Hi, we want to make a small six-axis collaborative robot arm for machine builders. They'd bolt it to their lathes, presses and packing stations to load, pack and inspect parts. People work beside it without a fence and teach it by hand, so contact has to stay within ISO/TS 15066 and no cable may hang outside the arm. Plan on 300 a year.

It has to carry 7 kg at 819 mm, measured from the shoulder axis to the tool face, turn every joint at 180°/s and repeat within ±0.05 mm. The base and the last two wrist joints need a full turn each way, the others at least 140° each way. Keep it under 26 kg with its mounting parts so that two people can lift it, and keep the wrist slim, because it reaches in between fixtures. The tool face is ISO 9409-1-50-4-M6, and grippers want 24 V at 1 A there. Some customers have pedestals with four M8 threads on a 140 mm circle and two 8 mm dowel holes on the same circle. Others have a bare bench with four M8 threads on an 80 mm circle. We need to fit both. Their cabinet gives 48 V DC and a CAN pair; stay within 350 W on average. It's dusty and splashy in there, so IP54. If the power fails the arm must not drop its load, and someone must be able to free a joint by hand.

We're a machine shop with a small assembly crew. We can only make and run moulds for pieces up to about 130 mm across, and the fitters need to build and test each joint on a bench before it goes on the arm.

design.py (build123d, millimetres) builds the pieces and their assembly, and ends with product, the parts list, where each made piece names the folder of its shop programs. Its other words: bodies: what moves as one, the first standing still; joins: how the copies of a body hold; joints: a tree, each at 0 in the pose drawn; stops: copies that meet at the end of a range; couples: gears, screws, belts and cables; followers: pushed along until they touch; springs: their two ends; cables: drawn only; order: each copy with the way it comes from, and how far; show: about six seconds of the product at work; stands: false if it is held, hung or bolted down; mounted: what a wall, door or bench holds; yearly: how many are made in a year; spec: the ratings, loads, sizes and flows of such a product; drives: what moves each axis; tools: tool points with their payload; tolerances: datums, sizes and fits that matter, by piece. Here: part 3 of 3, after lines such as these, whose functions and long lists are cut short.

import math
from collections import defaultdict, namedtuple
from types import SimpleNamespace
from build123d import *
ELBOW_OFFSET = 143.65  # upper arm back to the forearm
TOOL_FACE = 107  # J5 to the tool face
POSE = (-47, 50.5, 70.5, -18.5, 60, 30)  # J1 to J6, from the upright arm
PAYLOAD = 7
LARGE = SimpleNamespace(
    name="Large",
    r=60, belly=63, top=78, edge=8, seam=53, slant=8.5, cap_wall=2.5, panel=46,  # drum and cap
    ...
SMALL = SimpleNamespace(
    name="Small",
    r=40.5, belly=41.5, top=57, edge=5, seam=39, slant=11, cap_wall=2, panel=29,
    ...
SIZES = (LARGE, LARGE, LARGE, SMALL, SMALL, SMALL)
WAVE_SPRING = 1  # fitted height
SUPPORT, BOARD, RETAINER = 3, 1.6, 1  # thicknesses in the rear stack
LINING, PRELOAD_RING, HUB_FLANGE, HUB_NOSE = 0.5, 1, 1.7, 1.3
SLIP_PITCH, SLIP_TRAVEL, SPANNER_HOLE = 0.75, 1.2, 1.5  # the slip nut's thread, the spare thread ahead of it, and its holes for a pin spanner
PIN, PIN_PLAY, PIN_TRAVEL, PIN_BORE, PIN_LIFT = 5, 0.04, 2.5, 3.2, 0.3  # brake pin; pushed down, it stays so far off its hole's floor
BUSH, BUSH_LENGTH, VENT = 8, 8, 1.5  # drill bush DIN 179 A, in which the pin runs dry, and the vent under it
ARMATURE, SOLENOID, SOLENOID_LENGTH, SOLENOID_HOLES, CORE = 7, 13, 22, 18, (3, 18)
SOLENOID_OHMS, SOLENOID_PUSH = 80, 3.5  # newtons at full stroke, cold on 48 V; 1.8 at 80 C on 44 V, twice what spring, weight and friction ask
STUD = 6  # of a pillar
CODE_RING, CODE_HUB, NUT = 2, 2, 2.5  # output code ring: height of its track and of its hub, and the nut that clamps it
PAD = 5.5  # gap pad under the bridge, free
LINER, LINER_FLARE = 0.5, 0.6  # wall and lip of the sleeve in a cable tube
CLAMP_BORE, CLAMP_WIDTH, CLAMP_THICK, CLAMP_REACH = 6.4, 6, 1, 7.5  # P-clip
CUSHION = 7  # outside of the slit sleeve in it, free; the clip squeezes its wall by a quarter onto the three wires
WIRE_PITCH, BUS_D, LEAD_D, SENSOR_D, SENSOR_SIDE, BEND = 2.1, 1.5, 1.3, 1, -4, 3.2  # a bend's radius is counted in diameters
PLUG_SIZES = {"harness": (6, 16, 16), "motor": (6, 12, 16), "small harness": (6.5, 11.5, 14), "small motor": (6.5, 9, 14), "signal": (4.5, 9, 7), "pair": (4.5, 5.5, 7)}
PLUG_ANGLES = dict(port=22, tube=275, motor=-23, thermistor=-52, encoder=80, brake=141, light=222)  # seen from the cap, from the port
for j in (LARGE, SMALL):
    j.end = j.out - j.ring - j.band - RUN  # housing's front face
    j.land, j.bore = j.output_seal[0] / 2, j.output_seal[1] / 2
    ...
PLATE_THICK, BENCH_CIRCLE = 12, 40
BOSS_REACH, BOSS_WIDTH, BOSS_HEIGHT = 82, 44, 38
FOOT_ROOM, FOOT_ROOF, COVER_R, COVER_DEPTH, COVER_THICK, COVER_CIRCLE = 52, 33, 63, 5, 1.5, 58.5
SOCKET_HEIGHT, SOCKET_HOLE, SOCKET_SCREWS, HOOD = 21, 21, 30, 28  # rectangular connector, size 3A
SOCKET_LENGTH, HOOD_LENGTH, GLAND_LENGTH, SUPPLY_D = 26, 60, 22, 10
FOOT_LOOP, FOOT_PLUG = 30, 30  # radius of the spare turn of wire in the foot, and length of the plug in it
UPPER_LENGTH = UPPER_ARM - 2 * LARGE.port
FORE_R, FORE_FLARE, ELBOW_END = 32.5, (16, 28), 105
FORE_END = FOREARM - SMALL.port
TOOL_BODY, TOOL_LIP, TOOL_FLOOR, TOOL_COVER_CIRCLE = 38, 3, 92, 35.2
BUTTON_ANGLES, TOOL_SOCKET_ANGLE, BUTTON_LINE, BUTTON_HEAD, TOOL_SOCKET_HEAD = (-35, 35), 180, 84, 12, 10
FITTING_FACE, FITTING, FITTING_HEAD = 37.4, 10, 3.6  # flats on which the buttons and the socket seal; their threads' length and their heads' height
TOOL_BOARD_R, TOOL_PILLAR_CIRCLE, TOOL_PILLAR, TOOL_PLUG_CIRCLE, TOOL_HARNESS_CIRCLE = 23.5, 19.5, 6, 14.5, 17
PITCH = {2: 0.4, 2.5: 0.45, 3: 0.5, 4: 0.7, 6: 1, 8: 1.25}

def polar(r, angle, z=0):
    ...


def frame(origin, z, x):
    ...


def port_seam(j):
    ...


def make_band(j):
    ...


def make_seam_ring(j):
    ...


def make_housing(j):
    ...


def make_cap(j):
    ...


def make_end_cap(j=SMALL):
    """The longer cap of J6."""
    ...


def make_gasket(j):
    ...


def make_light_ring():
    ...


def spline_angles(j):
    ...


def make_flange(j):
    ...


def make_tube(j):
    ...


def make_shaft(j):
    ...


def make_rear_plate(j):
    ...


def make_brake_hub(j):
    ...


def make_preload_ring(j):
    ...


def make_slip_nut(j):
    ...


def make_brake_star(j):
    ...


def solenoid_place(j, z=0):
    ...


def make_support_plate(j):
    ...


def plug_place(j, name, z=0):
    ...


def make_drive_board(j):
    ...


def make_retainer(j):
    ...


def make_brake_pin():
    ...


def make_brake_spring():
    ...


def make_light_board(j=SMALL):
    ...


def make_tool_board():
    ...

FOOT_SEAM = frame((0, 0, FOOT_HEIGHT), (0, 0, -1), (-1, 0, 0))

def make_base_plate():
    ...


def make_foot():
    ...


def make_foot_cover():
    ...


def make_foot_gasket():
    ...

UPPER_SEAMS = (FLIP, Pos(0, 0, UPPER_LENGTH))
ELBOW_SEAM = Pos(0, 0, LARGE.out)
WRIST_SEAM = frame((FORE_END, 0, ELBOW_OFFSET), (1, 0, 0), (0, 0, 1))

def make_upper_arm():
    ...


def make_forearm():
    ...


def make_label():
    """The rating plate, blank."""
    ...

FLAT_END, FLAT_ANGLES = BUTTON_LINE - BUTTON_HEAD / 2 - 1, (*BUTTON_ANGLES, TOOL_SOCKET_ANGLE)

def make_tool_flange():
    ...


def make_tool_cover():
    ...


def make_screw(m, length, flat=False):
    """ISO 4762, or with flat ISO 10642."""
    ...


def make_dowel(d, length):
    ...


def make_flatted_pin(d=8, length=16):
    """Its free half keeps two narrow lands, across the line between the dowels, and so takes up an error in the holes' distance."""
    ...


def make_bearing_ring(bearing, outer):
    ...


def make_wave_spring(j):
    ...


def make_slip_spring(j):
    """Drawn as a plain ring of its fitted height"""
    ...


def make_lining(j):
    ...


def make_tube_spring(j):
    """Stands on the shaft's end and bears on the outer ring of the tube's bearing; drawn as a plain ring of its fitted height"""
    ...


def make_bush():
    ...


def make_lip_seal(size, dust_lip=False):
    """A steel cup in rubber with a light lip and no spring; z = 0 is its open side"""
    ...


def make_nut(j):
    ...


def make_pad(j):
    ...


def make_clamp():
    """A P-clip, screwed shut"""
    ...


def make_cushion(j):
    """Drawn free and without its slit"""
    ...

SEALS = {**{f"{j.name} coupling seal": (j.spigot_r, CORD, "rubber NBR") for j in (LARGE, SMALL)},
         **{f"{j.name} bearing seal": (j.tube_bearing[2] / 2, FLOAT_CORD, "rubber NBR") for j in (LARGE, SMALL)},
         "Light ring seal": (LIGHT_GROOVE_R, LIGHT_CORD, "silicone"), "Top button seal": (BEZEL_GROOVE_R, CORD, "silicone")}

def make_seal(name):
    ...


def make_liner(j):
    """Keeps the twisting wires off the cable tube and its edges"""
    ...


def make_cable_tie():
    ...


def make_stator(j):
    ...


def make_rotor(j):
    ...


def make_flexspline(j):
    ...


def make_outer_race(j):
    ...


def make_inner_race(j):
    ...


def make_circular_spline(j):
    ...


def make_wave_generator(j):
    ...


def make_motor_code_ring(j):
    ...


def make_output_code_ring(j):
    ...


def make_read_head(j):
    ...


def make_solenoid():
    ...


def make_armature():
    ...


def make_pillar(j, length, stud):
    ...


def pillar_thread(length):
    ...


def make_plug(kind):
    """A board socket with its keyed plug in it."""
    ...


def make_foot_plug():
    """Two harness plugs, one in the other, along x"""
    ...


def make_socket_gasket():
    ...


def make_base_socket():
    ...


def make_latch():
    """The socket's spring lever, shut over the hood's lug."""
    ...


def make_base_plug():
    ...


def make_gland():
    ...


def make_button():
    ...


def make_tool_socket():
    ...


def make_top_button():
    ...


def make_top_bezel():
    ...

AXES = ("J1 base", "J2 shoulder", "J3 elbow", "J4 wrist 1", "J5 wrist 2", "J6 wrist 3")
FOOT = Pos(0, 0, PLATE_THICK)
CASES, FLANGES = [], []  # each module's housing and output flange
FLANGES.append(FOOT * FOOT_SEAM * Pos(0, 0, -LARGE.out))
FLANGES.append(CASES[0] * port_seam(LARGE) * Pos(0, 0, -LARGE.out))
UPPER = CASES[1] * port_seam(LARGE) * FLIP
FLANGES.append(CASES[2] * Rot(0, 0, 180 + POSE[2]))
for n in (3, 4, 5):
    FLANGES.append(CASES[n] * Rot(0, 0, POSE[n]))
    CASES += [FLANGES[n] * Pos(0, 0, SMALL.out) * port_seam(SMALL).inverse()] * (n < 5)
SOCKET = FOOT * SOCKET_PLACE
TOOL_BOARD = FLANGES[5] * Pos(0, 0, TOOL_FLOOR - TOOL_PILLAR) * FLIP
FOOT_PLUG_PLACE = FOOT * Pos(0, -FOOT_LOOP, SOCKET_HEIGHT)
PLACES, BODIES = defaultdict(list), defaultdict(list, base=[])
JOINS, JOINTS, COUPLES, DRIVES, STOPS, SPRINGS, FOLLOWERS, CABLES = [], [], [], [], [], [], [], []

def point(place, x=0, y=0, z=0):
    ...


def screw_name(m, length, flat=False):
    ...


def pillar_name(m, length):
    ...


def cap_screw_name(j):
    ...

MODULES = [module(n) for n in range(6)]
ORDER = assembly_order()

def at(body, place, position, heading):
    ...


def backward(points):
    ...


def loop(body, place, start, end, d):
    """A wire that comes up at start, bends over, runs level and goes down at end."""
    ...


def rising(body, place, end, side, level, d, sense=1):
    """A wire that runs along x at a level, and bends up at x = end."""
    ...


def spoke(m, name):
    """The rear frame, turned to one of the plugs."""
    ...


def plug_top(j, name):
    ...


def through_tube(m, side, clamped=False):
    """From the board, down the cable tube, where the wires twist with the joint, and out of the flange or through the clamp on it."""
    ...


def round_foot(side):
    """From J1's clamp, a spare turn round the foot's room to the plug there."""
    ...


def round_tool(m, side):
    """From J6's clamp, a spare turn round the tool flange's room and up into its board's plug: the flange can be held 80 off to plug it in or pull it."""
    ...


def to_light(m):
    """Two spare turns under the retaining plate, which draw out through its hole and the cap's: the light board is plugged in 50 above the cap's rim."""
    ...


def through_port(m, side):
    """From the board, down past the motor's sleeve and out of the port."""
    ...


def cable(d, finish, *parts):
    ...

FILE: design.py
def wire_up():
    j1, j2, j3, j4, j5, j6 = MODULES
    for side, colour in ((-WIRE_PITCH, "#c0281e plastic"), (0, "white plastic"), (WIRE_PITCH, "black plastic")):
        thick, thin = (j.power_d if side else BUS_D for j in (LARGE, SMALL))
        cable(thick, colour, [at("base", FOOT_PLUG_PLACE, (FOOT_PLUG / 2, -side, 0), (1, 0, 0)), at("base", FOOT, (FOOT_ROOM, -side, SOCKET_HEIGHT), (1, 0, 0)), at("base", SOCKET, (0, side, -8), (0, 0, 1))])
        cable(thick, colour, through_tube(j1, side, clamped=True), round_foot(-side))
        cable(thick, colour, through_port(j1, side), backward(through_tube(j2, side)))
        cable(thick, colour, through_port(j2, side), [at("upper arm", UPPER, (0, -side, UPPER_LENGTH / 2), (0, 0, 1))], backward(through_port(j3, -side)))
        cable(thin, colour, through_tube(j3, side), [at("forearm", j3.flange, p, h) for p, h in (((0, side, LARGE.out), (0, 0, 1)), ((25, side, ELBOW_OFFSET - 12), (1, 0, 0.8)),
              ((ELBOW_END, side, ELBOW_OFFSET), (1, 0, 0)), ((FORE_END - 40, side, ELBOW_OFFSET), (1, 0, 0)))], backward(through_port(j4, -side)))
        cable(thin, colour, through_tube(j4, side), backward(through_port(j5, side)))
        cable(thin, colour, through_tube(j5, side), backward(through_port(j6, side)))
        cable(thin, colour, through_tube(j6, side, clamped=True), round_tool(j6, side))
    for m in MODULES:
        j, top, low = m.j, plug_top(m.j, "motor"), plug_top(m.j, "encoder")
        turn, level = spoke(m, "motor"), -j.stack[0] + j.winding / 2 + 0.3
        for side, colour in ((-WIRE_PITCH, "#e0b020 plastic"), (0, "#2060c0 plastic"), (WIRE_PITCH, "#30904a plastic")):
            cable(j.phase_d, colour, [at(m.fixed, turn, (j.stator - 2, side, level), (1, 0, 0))], rising(m.fixed, turn, j.way, side, level, j.phase_d),
                  loop(m.fixed, turn, (j.way, side, top), (j.plugs["motor"], side, top), j.phase_d))
        cable(SENSOR_D, "white plastic", [at(m.fixed, turn, (j.stator - 2, SENSOR_SIDE, level), (1, 0, 0))], rising(m.fixed, turn, j.way, SENSOR_SIDE, level, SENSOR_D),
              loop(m.fixed, turn, (j.way, SENSOR_SIDE, low), polar(j.plugs["thermistor"], PLUG_ANGLES["thermistor"] - PLUG_ANGLES["motor"], low), SENSOR_D))
        turn, level = spoke(m, "encoder"), j.deck + BOARD + 0.9
        cable(LEAD_D, "white plastic", [at(m.fixed, turn, (j.window + 7, 0, level), (1, 0, 0))], rising(m.fixed, turn, j.way, 0, level, LEAD_D),
              loop(m.fixed, turn, (j.way, 0, low), (j.plugs["encoder"], 0, low), LEAD_D))
        socket = plug_place(j, "brake", low).position
        across = solenoid_place(j, low).position - socket
        turn, level = m.rear * frame(socket, (0, 0, -1), across), -BEND * LEAD_D
        cable(LEAD_D, "#c0281e plastic", [at(m.fixed, turn, (across.length - SOLENOID / 2, 0, level), (-1, 0, 0))], rising(m.fixed, turn, 0, 0, level, LEAD_D, -1))
    cable(LEAD_D, "white plastic", to_light(j6))
    plug = PLUG_SIZES["signal"][2]
    for angle in FLAT_ANGLES:
        turn, level, up = TOOL_BOARD * Rot(0, 0, -angle), TOOL_FLOOR - TOOL_PILLAR - BUTTON_LINE + 2, FITTING_FACE - FITTING - BEND * LEAD_D
        cable(LEAD_D, "white plastic", rising("tool", turn, up, 0, level, LEAD_D, -1), loop("tool", turn, (up, 0, BOARD + plug + 0.5), (TOOL_PLUG_CIRCLE - 0.5, 0, BOARD + plug), LEAD_D))
    tail, drop = BOSS_REACH + SOCKET_LENGTH + HOOD_LENGTH + GLAND_LENGTH, SOCKET_HEIGHT + PLATE_THICK - SUPPLY_D / 2
    cable(SUPPLY_D, "#9a9ba0 plastic", [at("base", FOOT, polar(3.4 * SUPPLY_D, turn - 90, SOCKET_HEIGHT - drop * (1 - math.cos(math.radians(turn))) / 2) + (tail, 3.4 * SUPPLY_D),
                                           polar(3.4 * SUPPLY_D, turn, -drop / 2 * math.sin(math.radians(turn)))) for turn in range(0, 181, 45)])


wire_up()

# ---------------------------------------------------------------- parts list
PIECES = {}
WHITE, SILVER, BRIGHT, BAND_GREY = "#f3f3f1 paint", "aluminium", "polished aluminium", "#8d9095 plastic"
CASTING = "aluminium A356"  # heat-treated to T6, which the coupling screws' threads need
FOAM = "#c9cbce plastic"  # the foam is closed-cell EPDM


def made(name, material, finish, **more):
    PIECES[name] = {"folder": name.lower().replace(" ", "_"), "material": material, "finish": finish, **more}


def bought(name, what, finish, material, grams, **more):
    PIECES[name] = {"bought": what, "finish": finish, "material": material, "grams": grams, **more}


def thread(male, d, pitch, start, end):
    return {"male": male, "d": d, "pitch": pitch, "from": list(start), "to": list(end)}


def pillar(m, length, stud):
    bought(pillar_name(m, length), f"hexagon spacer M{m:g}x{length}, male-female, stud {stud}", "zinc steel", "steel", round(0.04 * m * length + 0.2, 1),
           threads=[thread(True, m, PITCH[m], (0, 0, 0), (0, 0, -stud)), thread(False, m, PITCH[m], (0, 0, length), (0, 0, length - pillar_thread(length)))])

for j in (LARGE, SMALL):
    for piece, material, finish in (("housing", CASTING, WHITE), ("cap", "PC", SILVER), ("cap gasket", "foam", FOAM), ("band", "rubber NBR", BAND_GREY),
                                    ("seam ring", "aluminium 6061-T6", BRIGHT), ("output flange", "aluminium 6061-T6", BRIGHT), ("cable tube", "aluminium 6061-T6", "aluminium"),
                                    ("motor shaft", "alloy steel 42CrMo4", "steel"), ("rear plate", "aluminium 6061-T6", "aluminium"), ("brake hub", "steel C45", "blackened steel"),
                                    ("preload ring", "stainless steel 304", "stainless steel"), ("slip nut", "free-cutting steel 11SMnPb30", "blackened steel"),
                                    ("brake star", "spring steel", "blackened steel"), ("support plate", "aluminium 5052-H32", "aluminium"),
                                    ("retaining plate", "aluminium 5052-H32", "aluminium"), ("drive board", "FR4", "#1c5c34 plastic")):
        made(f"{j.name} {piece}", material, finish)
    reducer = f"strain wave reducer, hat type, high torque, size {j.size}, 100:1, with crossed-roller bearing"
    for piece, grams in zip(("flexspline", "circular spline", "wave generator", "roller bearing outer ring", "roller bearing inner ring"), j.grams):
        bought(f"{j.name} {piece}", reducer, "steel", "steel", grams)
    PIECES[f"{j.name} circular spline"]["threads"] = [thread(False, j.m, PITCH[j.m], polar(j.spline_circle, a, j.spline_face), polar(j.spline_circle, a, j.unit_top + 0.3)) for a in spline_angles(j)]
    bought(f"{j.name} stator", f"frameless torque motor {j.motor}, with winding thermistor", "copper", "steel", j.grams[5])
    bought(f"{j.name} rotor", f"frameless torque motor {j.motor}, with winding thermistor", "blackened steel", "steel", j.grams[6])
    encoder = f"magnetic ring encoder kit {2 * j.code[1]:g} mm, two rings and read head, 21 bit, 3.3 V"
    for piece, finish, grams in (("motor code ring", "blackened steel", 0.032), ("output code ring", "blackened steel", 0.02), ("read head", "#1c5c34 plastic", 0.01)):
        bought(f"{j.name} {piece}", encoder, finish, "FR4" if piece == "read head" else "steel", round(grams * j.code[1] ** 2, 1))
    bought(f"{j.name} wave spring", f"wave spring for bearing {j.bearing[0]}, free height 2.5", "steel", "spring steel", round(j.bearing[2] / 25, 1), flexible=True)
    for (code, bore, outside, width) in (j.bearing, j.tube_bearing):
        for ring, share in (("inner", 0.35), ("outer", 0.65)):
            grams = round(share * 0.0045 * width * (outside ** 2 - bore ** 2), 1)
            bought(f"Bearing {code} {ring} ring", f"ball bearing {code}-2RS, {bore} x {outside} x {width}", "steel", "steel", grams)
    fitted, free, newtons = j.slip_spring
    bought(f"{j.name} slip spring", f"multi-turn wave spring for shaft {2 * j.barrel}, free height {free}, {newtons} N at {fitted}", "steel", "spring steel", round(newtons / 60, 1))
    PIECES[f"{j.name} brake hub"]["threads"] = [thread(True, 2 * j.barrel, SLIP_PITCH, (0, 0, j.hub_foot), (0, 0, j.spring_foot + SLIP_TRAVEL))]
    PIECES[f"{j.name} slip nut"]["threads"] = [thread(False, 2 * j.barrel, SLIP_PITCH, (0, 0, j.slip_nut), (0, 0, 0))]
    bought(f"{j.name} brake lining", f"dry friction washer {2 * j.barrel + 0.5:g} x {2 * j.brake_ring:g} x {LINING}, organic, resin-bonded, friction 0.35", "#5a4632 plastic", "phenolic laminate",
           round(0.006 * (j.brake_ring ** 2 - j.barrel ** 2) * LINING, 1))
    bought(f"{j.name} tube spring", f"wave washer for bearing {j.tube_bearing[0]}, free height 2, 15 N at {WAVE_SPRING}", "steel", "spring steel", round(j.tube_bearing[2] / 150, 1), flexible=True)
    bought(f"{j.name} clamp cushion", f"silicone sleeve {j.cushion} x {CUSHION}, 60 Shore A, cut {CLAMP_WIDTH} long and slit", "black rubber", "silicone", 0.2)
    for piece, kind, size in (("output seal", "with dust lip, no spring", j.output_seal), ("shaft seal", "type G", j.shaft_seal)):
        bought(f"{j.name} {piece}", f"radial lip seal {size[0]} x {size[1]} x {size[2]}, {kind}, greased", "black rubber", "rubber NBR", round(size[1] * size[2] / 40, 1))
    bought(f"{j.name} tube nut", f"thin panel nut M{j.nut[0]}x{j.nut[1]}, {j.nut[2]} across flats", "brass", "brass", round(j.nut[2] ** 2 / 150, 1),
           threads=[thread(False, *j.nut[:2], (0, 0, NUT), (0, 0, 0))])
    PIECES[f"{j.name} cable tube"]["threads"] = [thread(True, *j.nut[:2], (0, 0, -j.tube_rear), (0, 0, -j.thread_end))]
    bought(f"{j.name} gap pad", f"soft thermal gap pad {j.pad[1] - j.pad[0]} x {j.pad[2]} x {PAD}, 5 W/mK, insulating", "#7f9fc4 rubber", "silicone", round(0.003 * (j.pad[1] - j.pad[0]) * j.pad[2] * PAD, 1))
    for length, stud in j.pillars:
        pillar(j.pillar_m, length, stud)
    bought(cap_screw_name(j), f"sealing socket screw M{j.pillar_m:g}x{j.cap_screw}, with a captive O-ring and a nylon patch", "stainless steel", "stainless steel", round(0.01 * j.pillar_m ** 2 * j.cap_screw, 1),
           threads=[thread(True, j.pillar_m, PITCH[j.pillar_m], (0, 0, 0), (0, 0, -j.cap_screw))])
    bought(f"{j.name} tube liner", f"PTFE sleeve {2 * j.tube_bore:g} x {2 * (j.tube_bore - LINER):g}, cut and flared", "white plastic", "PTFE", round(0.007 * j.tube_bore * (j.floor + j.code_face), 1), flexible=True)

pillar(2.5, TOOL_PILLAR, STUD)
made("Base plate", "aluminium 6061-T6", "aluminium")
made("Foot", CASTING, WHITE)
made("Foot cover", "aluminium 5052-H32", "aluminium")
made("Foot gasket", "foam", FOAM)
made("Upper arm", CASTING, WHITE)
made("Forearm", CASTING, WHITE)
made("Rating plate", "aluminium 1050-H14", "aluminium")
made("End cap", "PC", SILVER)
made("Light ring", "PC", "#5cf08c plastic")
made("Light board", "FR4", "white plastic")
made("Tool flange", "aluminium 6061-T6", BRIGHT)
made("Tool cover", "aluminium 6061-T6", WHITE)
made("Tool board", "FR4", "#1c5c34 plastic")
made("Brake pin", "tool steel O1", "blackened steel")
made("Brake spring", "stainless steel 304", "steel")
SOLENOID_UNIT = f"tubular push solenoid {SOLENOID} x {SOLENOID_LENGTH} with release knob, {SOLENOID_OHMS} ohms, {PIN_TRAVEL} mm stroke, pushes {SOLENOID_PUSH} N on 29 W and holds on 1 W"
SOCKET_UNIT, PLUG_UNIT = (f"{kind} size 3A, 12 poles 10 A and earth, with {extra}" for kind, extra in (("bulkhead connector", "lever and gasket"), ("cable plug", "gland")))
bought("Brake solenoid", SOLENOID_UNIT, "zinc steel", "steel", 16)
bought("Brake armature", SOLENOID_UNIT, "steel", "steel", 5.9)
bought("Brake bush", f"drill bush DIN 179 A {PIN} x {BUSH} x {BUSH_LENGTH}, hardened and ground", "steel", "steel", 1.9)
bought("Flatted pin", "flatted locating pin 8 x 16, one half 8 m6, the other 7.98 with two lands 2 wide", "steel", "steel", 5.2)
bought("Cable clamp", f"nylon P-clip {CLAMP_BORE}", "black plastic", "PA6", 0.3)
bought("Cable tie", "cable tie 2.5 x 100, cut off", "black plastic", "PA6", 0.1, flexible=True)
bought("Harness plug", "keyed board connector, 2 poles 15 A (peak 30 A) and 2 signal poles, with its plug, 16 high when mated", "#e6c229 plastic", "PA6", 3)
bought("Motor plug", "keyed board connector, 3 poles 15 A (peak 30 A), with its plug, 16 high when mated", "#e6c229 plastic", "PA6", 3)
bought("Small harness plug", "keyed board connector, 2.5 mm pitch, 4 poles 8 A, with its latching plug, 14 high when mated", "black plastic", "PA6", 1.5)
bought("Small motor plug", "keyed board connector, 2.5 mm pitch, 3 poles 8 A, with its latching plug, 14 high when mated", "black plastic", "PA6", 1.2)
bought("Foot plug", "keyed in-line cable plug and socket, 2 poles 15 A (peak 30 A) and 2 signal poles", "#e6c229 plastic", "PA6", 4)
bought("Signal plug", "keyed board connector, 1 mm pitch, 8 poles, with its plug", "white plastic", "PA6", 0.4)
bought("Two-pole plug", "keyed board connector, 2 poles 2 A, with its plug", "white plastic", "PA6", 0.3)
bought("Base socket", SOCKET_UNIT, "#77746f paint", "zinc", 55)
bought("Socket gasket", SOCKET_UNIT, "black rubber", "rubber NBR", 1)
bought("Socket latch", SOCKET_UNIT, "chrome", "spring steel", 3.5, flexible=True)
bought("Base plug", PLUG_UNIT, "#77746f paint", "zinc", 85)
bought("Plug gland", PLUG_UNIT, "#d9dad2 plastic", "PA6", 10)
bought("Wrist button", "sealed push button M10x1, 24 V", "stainless steel", "stainless steel", 6, threads=[thread(True, 10, 1, (0, 0, 0), (0, 0, -FITTING))])
bought("Tool socket", "sensor socket M8x1, 8 poles, 24 V 1.5 A, with dust cap", "black plastic", "brass", 5, threads=[thread(True, 8, 1, (0, 0, 0), (0, 0, -FITTING))])
bought("Top button", "sealed board push button 42 mm, 24 V", "black plastic", "PC", 8)
bought("Top button bezel", "sealed board push button 42 mm, 24 V", "aluminium", "aluminium", 4)
for name, (seat, cord, rubber) in SEALS.items():
    PIECES[name] = {"bought": f"ORING {int(2 * seat)}x{cord:g}", "material": rubber}
# Screws are of grade 12.9 (the foot's are A2-70). All screws, nuts and pillars go in with thread locker, or with a nylon patch next to polycarbonate
STANDARDS = {"Screw": "ISO4762", "Countersunk screw": "ISO10642", "Dowel": "ISO2338"}
for name in PLACES:
    kind, _, size = name.rpartition(" ")
    if kind in STANDARDS:
        PIECES[name] = {"bought": f"{STANDARDS[kind]} {size}"}
PIECES[screw_name(8, 20)]["finish"] = "stainless steel"

# The couplings' sockets and spigots are gauged; a spigot is drawn at its largest size.
TOLERANCES = {}


def gauged(name, j, sockets=(), spigots=()):
    fits = [(seam, j.socket, "H6") for seam in sockets] + [(seam, j.spigot_r, "h7") for seam in spigots]
    TOLERANCES.setdefault(name, {"features": []})["features"] += [{"at": point(seam, r, 0, -j.ring), "size": size} for seam, r, size in fits]


for j in (LARGE, SMALL):
    gauged(f"{j.name} output flange", j, sockets=[Pos(0, 0, j.out)])
    gauged(f"{j.name} housing", j, spigots=[port_seam(j)])
gauged("Foot", LARGE, spigots=[FOOT_SEAM])
gauged("Upper arm", LARGE, sockets=UPPER_SEAMS)
gauged("Forearm", LARGE, spigots=[ELBOW_SEAM])
gauged("Forearm", SMALL, sockets=[WRIST_SEAM])
gauged("Tool flange", SMALL, spigots=[Pos(0, 0, SMALL.out)])


def copies(name, shape):
    return [place * shape for place in PLACES[name]]


if __name__ == "__main__":
    assembly = Compound(children=[
        *copies("Large housing", make_housing(LARGE)),  # Large housing
        *copies("Large cap", make_cap(LARGE)),  # Large cap
        *copies("Large cap gasket", make_gasket(LARGE)),  # Large cap gasket
        *copies("Large band", make_band(LARGE)),  # Large band
        *copies("Large seam ring", make_seam_ring(LARGE)),  # Large seam ring
        *copies("Large output flange", make_flange(LARGE)),  # Large output flange
        *copies("Large cable tube", make_tube(LARGE)),  # Large cable tube
        *copies("Large motor shaft", make_shaft(LARGE)),  # Large motor shaft
        *copies("Large rear plate", make_rear_plate(LARGE)),  # Large rear plate
        *copies("Large brake hub", make_brake_hub(LARGE)),  # Large brake hub
        *copies("Large preload ring", make_preload_ring(LARGE)),  # Large preload ring
        *copies("Large brake star", make_brake_star(LARGE)),  # Large brake star
        *copies("Large support plate", make_support_plate(LARGE)),  # Large support plate
        *copies("Large retaining plate", make_retainer(LARGE)),  # Large retaining plate
        *copies("Large drive board", make_drive_board(LARGE)),  # Large drive board
        *copies("Large flexspline", make_flexspline(LARGE)),  # Large flexspline
        *copies("Large circular spline", make_circular_spline(LARGE)),  # Large circular spline
        *copies("Large wave generator", make_wave_generator(LARGE)),  # Large wave generator
        *copies("Large roller bearing outer ring", make_outer_race(LARGE)),  # Large roller bearing outer ring
        *copies("Large roller bearing inner ring", make_inner_race(LARGE)),  # Large roller bearing inner ring
        *copies("Large stator", make_stator(LARGE)),  # Large stator
        *copies("Large rotor", make_rotor(LARGE)),  # Large rotor
        *copies("Large motor code ring", make_motor_code_ring(LARGE)),  # Large motor code ring
        *copies("Large output code ring", make_output_code_ring(LARGE)),  # Large output code ring
        *copies("Large read head", make_read_head(LARGE)),  # Large read head
        *copies("Large wave spring", make_wave_spring(LARGE)),  # Large wave spring
        *copies("Bearing 6806 inner ring", make_bearing_ring(LARGE.bearing, outer=False)),  # Bearing 6806 inner ring
        *copies("Bearing 6806 outer ring", make_bearing_ring(LARGE.bearing, outer=True)),  # Bearing 6806 outer ring
        *copies("Bearing 6703 inner ring", make_bearing_ring(LARGE.tube_bearing, outer=False)),  # Bearing 6703 inner ring
        *copies("Bearing 6703 outer ring", make_bearing_ring(LARGE.tube_bearing, outer=True)),  # Bearing 6703 outer ring
        *copies("Pillar M3x5", make_pillar(LARGE, *LARGE.pillars[0])),  # Pillar M3x5
        *copies("Pillar M3x24", make_pillar(LARGE, *LARGE.pillars[1])),  # Pillar M3x24
        *copies("Large slip spring", make_slip_spring(LARGE)),  # Large slip spring
        *copies("Large slip nut", make_slip_nut(LARGE)),  # Large slip nut
        *copies("Large brake lining", make_lining(LARGE)),  # Large brake lining
        *copies("Large tube spring", make_tube_spring(LARGE)),  # Large tube spring
        *copies("Large clamp cushion", make_cushion(LARGE)),  # Large clamp cushion
        *copies("Large output seal", make_lip_seal(LARGE.output_seal, dust_lip=True)),  # Large output seal
        *copies("Large shaft seal", make_lip_seal(LARGE.shaft_seal)),  # Large shaft seal
        *copies("Large tube nut", make_nut(LARGE)),  # Large tube nut
        *copies("Large gap pad", make_pad(LARGE)),  # Large gap pad
        *copies("Sealing screw M3x10", make_screw(3, 10)),  # Sealing screw M3x10
        *copies("Large tube liner", make_liner(LARGE)),  # Large tube liner
        *copies("Small housing", make_housing(SMALL)),  # Small housing
        *copies("Small cap", make_cap(SMALL)),  # Small cap
        *copies("Small cap gasket", make_gasket(SMALL)),  # Small cap gasket
        *copies("Small band", make_band(SMALL)),  # Small band
        *copies("Small seam ring", make_seam_ring(SMALL)),  # Small seam ring
        *copies("Small output flange", make_flange(SMALL)),  # Small output flange
        *copies("Small cable tube", make_tube(SMALL)),  # Small cable tube
        *copies("Small motor shaft", make_shaft(SMALL)),  # Small motor shaft
        *copies("Small rear plate", make_rear_plate(SMALL)),  # Small rear plate
        *copies("Small brake hub", make_brake_hub(SMALL)),  # Small brake hub
        *copies("Small preload ring", make_preload_ring(SMALL)),  # Small preload ring
        *copies("Small brake star", make_brake_star(SMALL)),  # Small brake star
        *copies("Small support plate", make_support_plate(SMALL)),  # Small support plate
        *copies("Small retaining plate", make_retainer(SMALL)),  # Small retaining plate
        *copies("Small drive board", make_drive_board(SMALL)),  # Small drive board
        *copies("Small flexspline", make_flexspline(SMALL)),  # Small flexspline
        *copies("Small circular spline", make_circular_spline(SMALL)),  # Small circular spline
        *copies("Small wave generator", make_wave_generator(SMALL)),  # Small wave generator
        *copies("Small roller bearing outer ring", make_outer_race(SMALL)),  # Small roller bearing outer ring
        *copies("Small roller bearing inner ring", make_inner_race(SMALL)),  # Small roller bearing inner ring
        *copies("Small stator", make_stator(SMALL)),  # Small stator
        *copies("Small rotor", make_rotor(SMALL)),  # Small rotor
        *copies("Small motor code ring", make_motor_code_ring(SMALL)),  # Small motor code ring
        *copies("Small output code ring", make_output_code_ring(SMALL)),  # Small output code ring
        *copies("Small read head", make_read_head(SMALL)),  # Small read head
        *copies("Small wave spring", make_wave_spring(SMALL)),  # Small wave spring
        *copies("Bearing 6803 inner ring", make_bearing_ring(SMALL.bearing, outer=False)),  # Bearing 6803 inner ring
        *copies("Bearing 6803 outer ring", make_bearing_ring(SMALL.bearing, outer=True)),  # Bearing 6803 outer ring
        *copies("Bearing 6700 inner ring", make_bearing_ring(SMALL.tube_bearing, outer=False)),  # Bearing 6700 inner ring
        *copies("Bearing 6700 outer ring", make_bearing_ring(SMALL.tube_bearing, outer=True)),  # Bearing 6700 outer ring
        *copies("Pillar M2.5x5", make_pillar(SMALL, *SMALL.pillars[0])),  # Pillar M2.5x5
        *copies("Pillar M2.5x20", make_pillar(SMALL, *SMALL.pillars[1])),  # Pillar M2.5x20
        *copies("Small slip spring", make_slip_spring(SMALL)),  # Small slip spring
        *copies("Small slip nut", make_slip_nut(SMALL)),  # Small slip nut
        *copies("Small brake lining", make_lining(SMALL)),  # Small brake lining
        *copies("Small tube spring", make_tube_spring(SMALL)),  # Small tube spring
        *copies("Small clamp cushion", make_cushion(SMALL)),  # Small clamp cushion
        *copies("Small output seal", make_lip_seal(SMALL.output_seal, dust_lip=True)),  # Small output seal
        *copies("Small shaft seal", make_lip_seal(SMALL.shaft_seal)),  # Small shaft seal
        *copies("Small tube nut", make_nut(SMALL)),  # Small tube nut
        *copies("Small gap pad", make_pad(SMALL)),  # Small gap pad
        *copies("Pillar M2.5x6", make_pillar(SMALL, TOOL_PILLAR, STUD)),  # Pillar M2.5x6
        *copies("Sealing screw M2.5x8", make_screw(2.5, 8)),  # Sealing screw M2.5x8
        *copies("Small tube liner", make_liner(SMALL)),  # Small tube liner
        *copies("Base plate", make_base_plate()),  # Base plate
        *copies("Foot", make_foot()),  # Foot
        *copies("Foot cover", make_foot_cover()),  # Foot cover
        *copies("Foot gasket", make_foot_gasket()),  # Foot gasket
        *copies("Upper arm", make_upper_arm()),  # Upper arm
        *copies("Forearm", make_forearm()),  # Forearm
        *copies("Rating plate", make_label()),  # Rating plate
        *copies("End cap", make_end_cap()),  # End cap
        *copies("Light ring", make_light_ring()),  # Light ring
        *copies("Light board", make_light_board()),  # Light board
        *copies("Tool flange", make_tool_flange()),  # Tool flange
        *copies("Tool cover", make_tool_cover()),  # Tool cover
        *copies("Tool board", make_tool_board()),  # Tool board
        *copies("Brake pin", make_brake_pin()),  # Brake pin
        *copies("Brake spring", make_brake_spring()),  # Brake spring
        *copies("Brake solenoid", make_solenoid()),  # Brake solenoid
        *copies("Brake armature", make_armature()),  # Brake armature
        *copies("Brake bush", make_bush()),  # Brake bush
        *copies("Cable tie", make_cable_tie()),  # Cable tie
        *copies("Cable clamp", make_clamp()),  # Cable clamp
        *copies("Foot plug", make_foot_plug()),  # Foot plug
        *copies("Small harness plug", make_plug("small harness")),  # Small harness plug
        *copies("Small motor plug", make_plug("small motor")),  # Small motor plug
        *copies("Harness plug", make_plug("harness")),  # Harness plug
        *copies("Motor plug", make_plug("motor")),  # Motor plug
        *copies("Signal plug", make_plug("signal")),  # Signal plug
        *copies("Two-pole plug", make_plug("pair")),  # Two-pole plug
        *copies("Base socket", make_base_socket()),  # Base socket
        *copies("Socket gasket", make_socket_gasket()),  # Socket gasket
        *copies("Socket latch", make_latch()),  # Socket latch
        *copies("Base plug", make_base_plug()),  # Base plug
        *copies("Plug gland", make_gland()),  # Plug gland
        *copies("Wrist button", make_button()),  # Wrist button
        *copies("Tool socket", make_tool_socket()),  # Tool socket
        *copies("Top button", make_top_button()),  # Top button
        *copies("Top button bezel", make_top_bezel()),  # Top button bezel
        *copies("Large coupling seal", make_seal("Large coupling seal")),  # Large coupling seal
        *copies("Small coupling seal", make_seal("Small coupling seal")),  # Small coupling seal
        *copies("Large bearing seal", make_seal("Large bearing seal")),  # Large bearing seal
        *copies("Small bearing seal", make_seal("Small bearing seal")),  # Small bearing seal
        *copies("Light ring seal", make_seal("Light ring seal")),  # Light ring seal
        *copies("Top button seal", make_seal("Top button seal")),  # Top button seal
        *copies("Dowel 3x8", make_dowel(3, 8)),  # Dowel 3x8
        *copies("Screw M4x12", make_screw(4, 12)),  # Screw M4x12
        *copies("Screw M4x30", make_screw(4, 30)),  # Screw M4x30
        *copies("Screw M2x4", make_screw(2, 4)),  # Screw M2x4
        *copies("Screw M3x10", make_screw(3, 10)),  # Screw M3x10
        *copies("Screw M3x25", make_screw(3, 25)),  # Screw M3x25
        *copies("Countersunk screw M4x12", make_screw(4, 12, flat=True)),  # Countersunk screw M4x12
        *copies("Countersunk screw M3x10", make_screw(3, 10, flat=True)),  # Countersunk screw M3x10
        *copies("Countersunk screw M2.5x6", make_screw(2.5, 6, flat=True)),  # Countersunk screw M2.5x6
        *copies("Screw M2.5x5", make_screw(2.5, 5)),  # Screw M2.5x5
        *copies("Screw M2.5x16", make_screw(2.5, 16)),  # Screw M2.5x16
        *copies("Dowel 8x16", make_dowel(8, 16)),  # Dowel 8x16
        *copies("Flatted pin", make_flatted_pin()),  # Flatted pin
        *copies("Screw M3x8", make_screw(3, 8)),  # Screw M3x8
        *copies("Screw M8x20", make_screw(8, 20)),  # Screw M8x20
    ])

# The work cycle, as angles from the upright arm: pick a part, carry it across while turning it, set it down, and go back.
ABOVE_PICK, PICK = (-20, -15, 85, 10, 90, -150), (-20, -32, 92, 34, 90, -150)
ABOVE_PLACE, PLACE = (70, -15, 85, 10, 90, 215), (70, -32, 92, 34, 90, 215)
CYCLE = ((ABOVE_PICK, 1.4), (PICK, 0.5), (ABOVE_PICK, 0.5), (ABOVE_PLACE, 2.4), (PLACE, 0.5), (ABOVE_PLACE, 0.5), (POSE, 1.4))

product = {
    "name": "Six-axis collaborative robot arm, 7 kg, 819 mm",
    "yearly": 300,
    "pieces": PIECES,
    "tolerances": TOLERANCES,
    "bodies": BODIES,
    "joins": JOINS,
    "joints": JOINTS,
    "couples": COUPLES,
    "drives": DRIVES,
    "stops": STOPS,
    "springs": SPRINGS,
    "followers": FOLLOWERS,
    "tools": [{"on": "Tool flange-1", "at": point(FLANGES[5], z=TOOL_FACE), "payload_kg": PAYLOAD}],
    # Rails
    #   48 V, 7.5 A mean and 20 A peak: from the cabinet, which has its slow 10 A fuse and the shunt for braking energy, through three poles a side of the base socket
    #     and the plug in the foot, then red and black from board to board (1.5 mm2 to J3, 0.75 mm2 in the wrist, both with thin FEP insulation).
    #     Each wrist board has a 7 A fuse at its inlet, and the tool board one of 1 A. There is no mains in the arm; the socket's earth pole bonds the foot.
    #   12 V, 0.3 A, and 3.3 V, 0.15 A: made on each drive board for its gate drivers, controller, encoder and bus transceiver.
    #   24 V, 1 A, current-limited: made on the tool board for the tool socket.
    # Loads
    #   Motors 1 to 3 (10 A rms, peak 18 A) and 4 to 6 (3.5 A rms, peak 6 A): the bridge on their own drive board, by three phase leads.
    #     A thermistor in each winding, by a two-core lead, and one at each bridge cut the current back when they are hot.
    #   Brake solenoids (0.6 A to push, then chopped to 1 W): the brake switch on their own drive board, by a two-core lead, behind a resettable fuse
    #     that lets the pin set if the switch sticks. To free a pin, the motor first backs the tooth off it; at each start the drive then tries the brake's hold.
    #     Without power the spring sets the pin; with the cap off, a finger on the solenoid's knob frees it (20 N under full load).
    #   Read heads: their own drive board, by an eight-core lead. Light ring and top button: the J6 drive board, by an eight-core lead.
    #   Wrist buttons and tool socket: the tool board. All boards, each with a crystal, hang on one CAN pair (white), ended in the cabinet and on the tool board.
    #   The stop button is on the cabinet's hand unit: the drives brake, the 48 V rail opens, and all six pins drop.
    # The CAN pair and each lead of several cores are drawn as one cable, and the 6 m supply cable is drawn short
    "cables": CABLES,
    # A module's harness is threaded through its tube and pinned on the bench, and is tested with it; it is cut 6 longer than its way, to lie slack at full twist.
    # As a coupling closes, the plug on its free end passes the port's notch in the next module and is plugged in under that cap.
    # The tool board and the light board are plugged in while they are held off on their leads' spare turns, which then fold into the rooms under them.
    "order": ORDER,
    "show": [{"move": {axis: angle - drawn for axis, angle, drawn in zip(AXES, pose, POSE)}, "seconds": seconds} for pose, seconds in CYCLE],
    "stands": False,
    "mounted": ["Base plate-1"],  # by four M8 screws that belong to the bench
    "spec": {"grams": 22600,
             "volts": 48, "watts": 350, "ip": 54, "mates": [["Tool flange-1", "PCD 50"], ["Foot-1", "PCD 140"]],
             "loads": [{"on": "Tool flange-1", "newtons": 10 * PAYLOAD, "way": [0, 0, -1], "at": point(FLANGES[5], z=TOOL_FACE)},
                       *({"joint": axis, "newton_metres": j.rated} for axis, j in zip(AXES, SIZES))]},
}
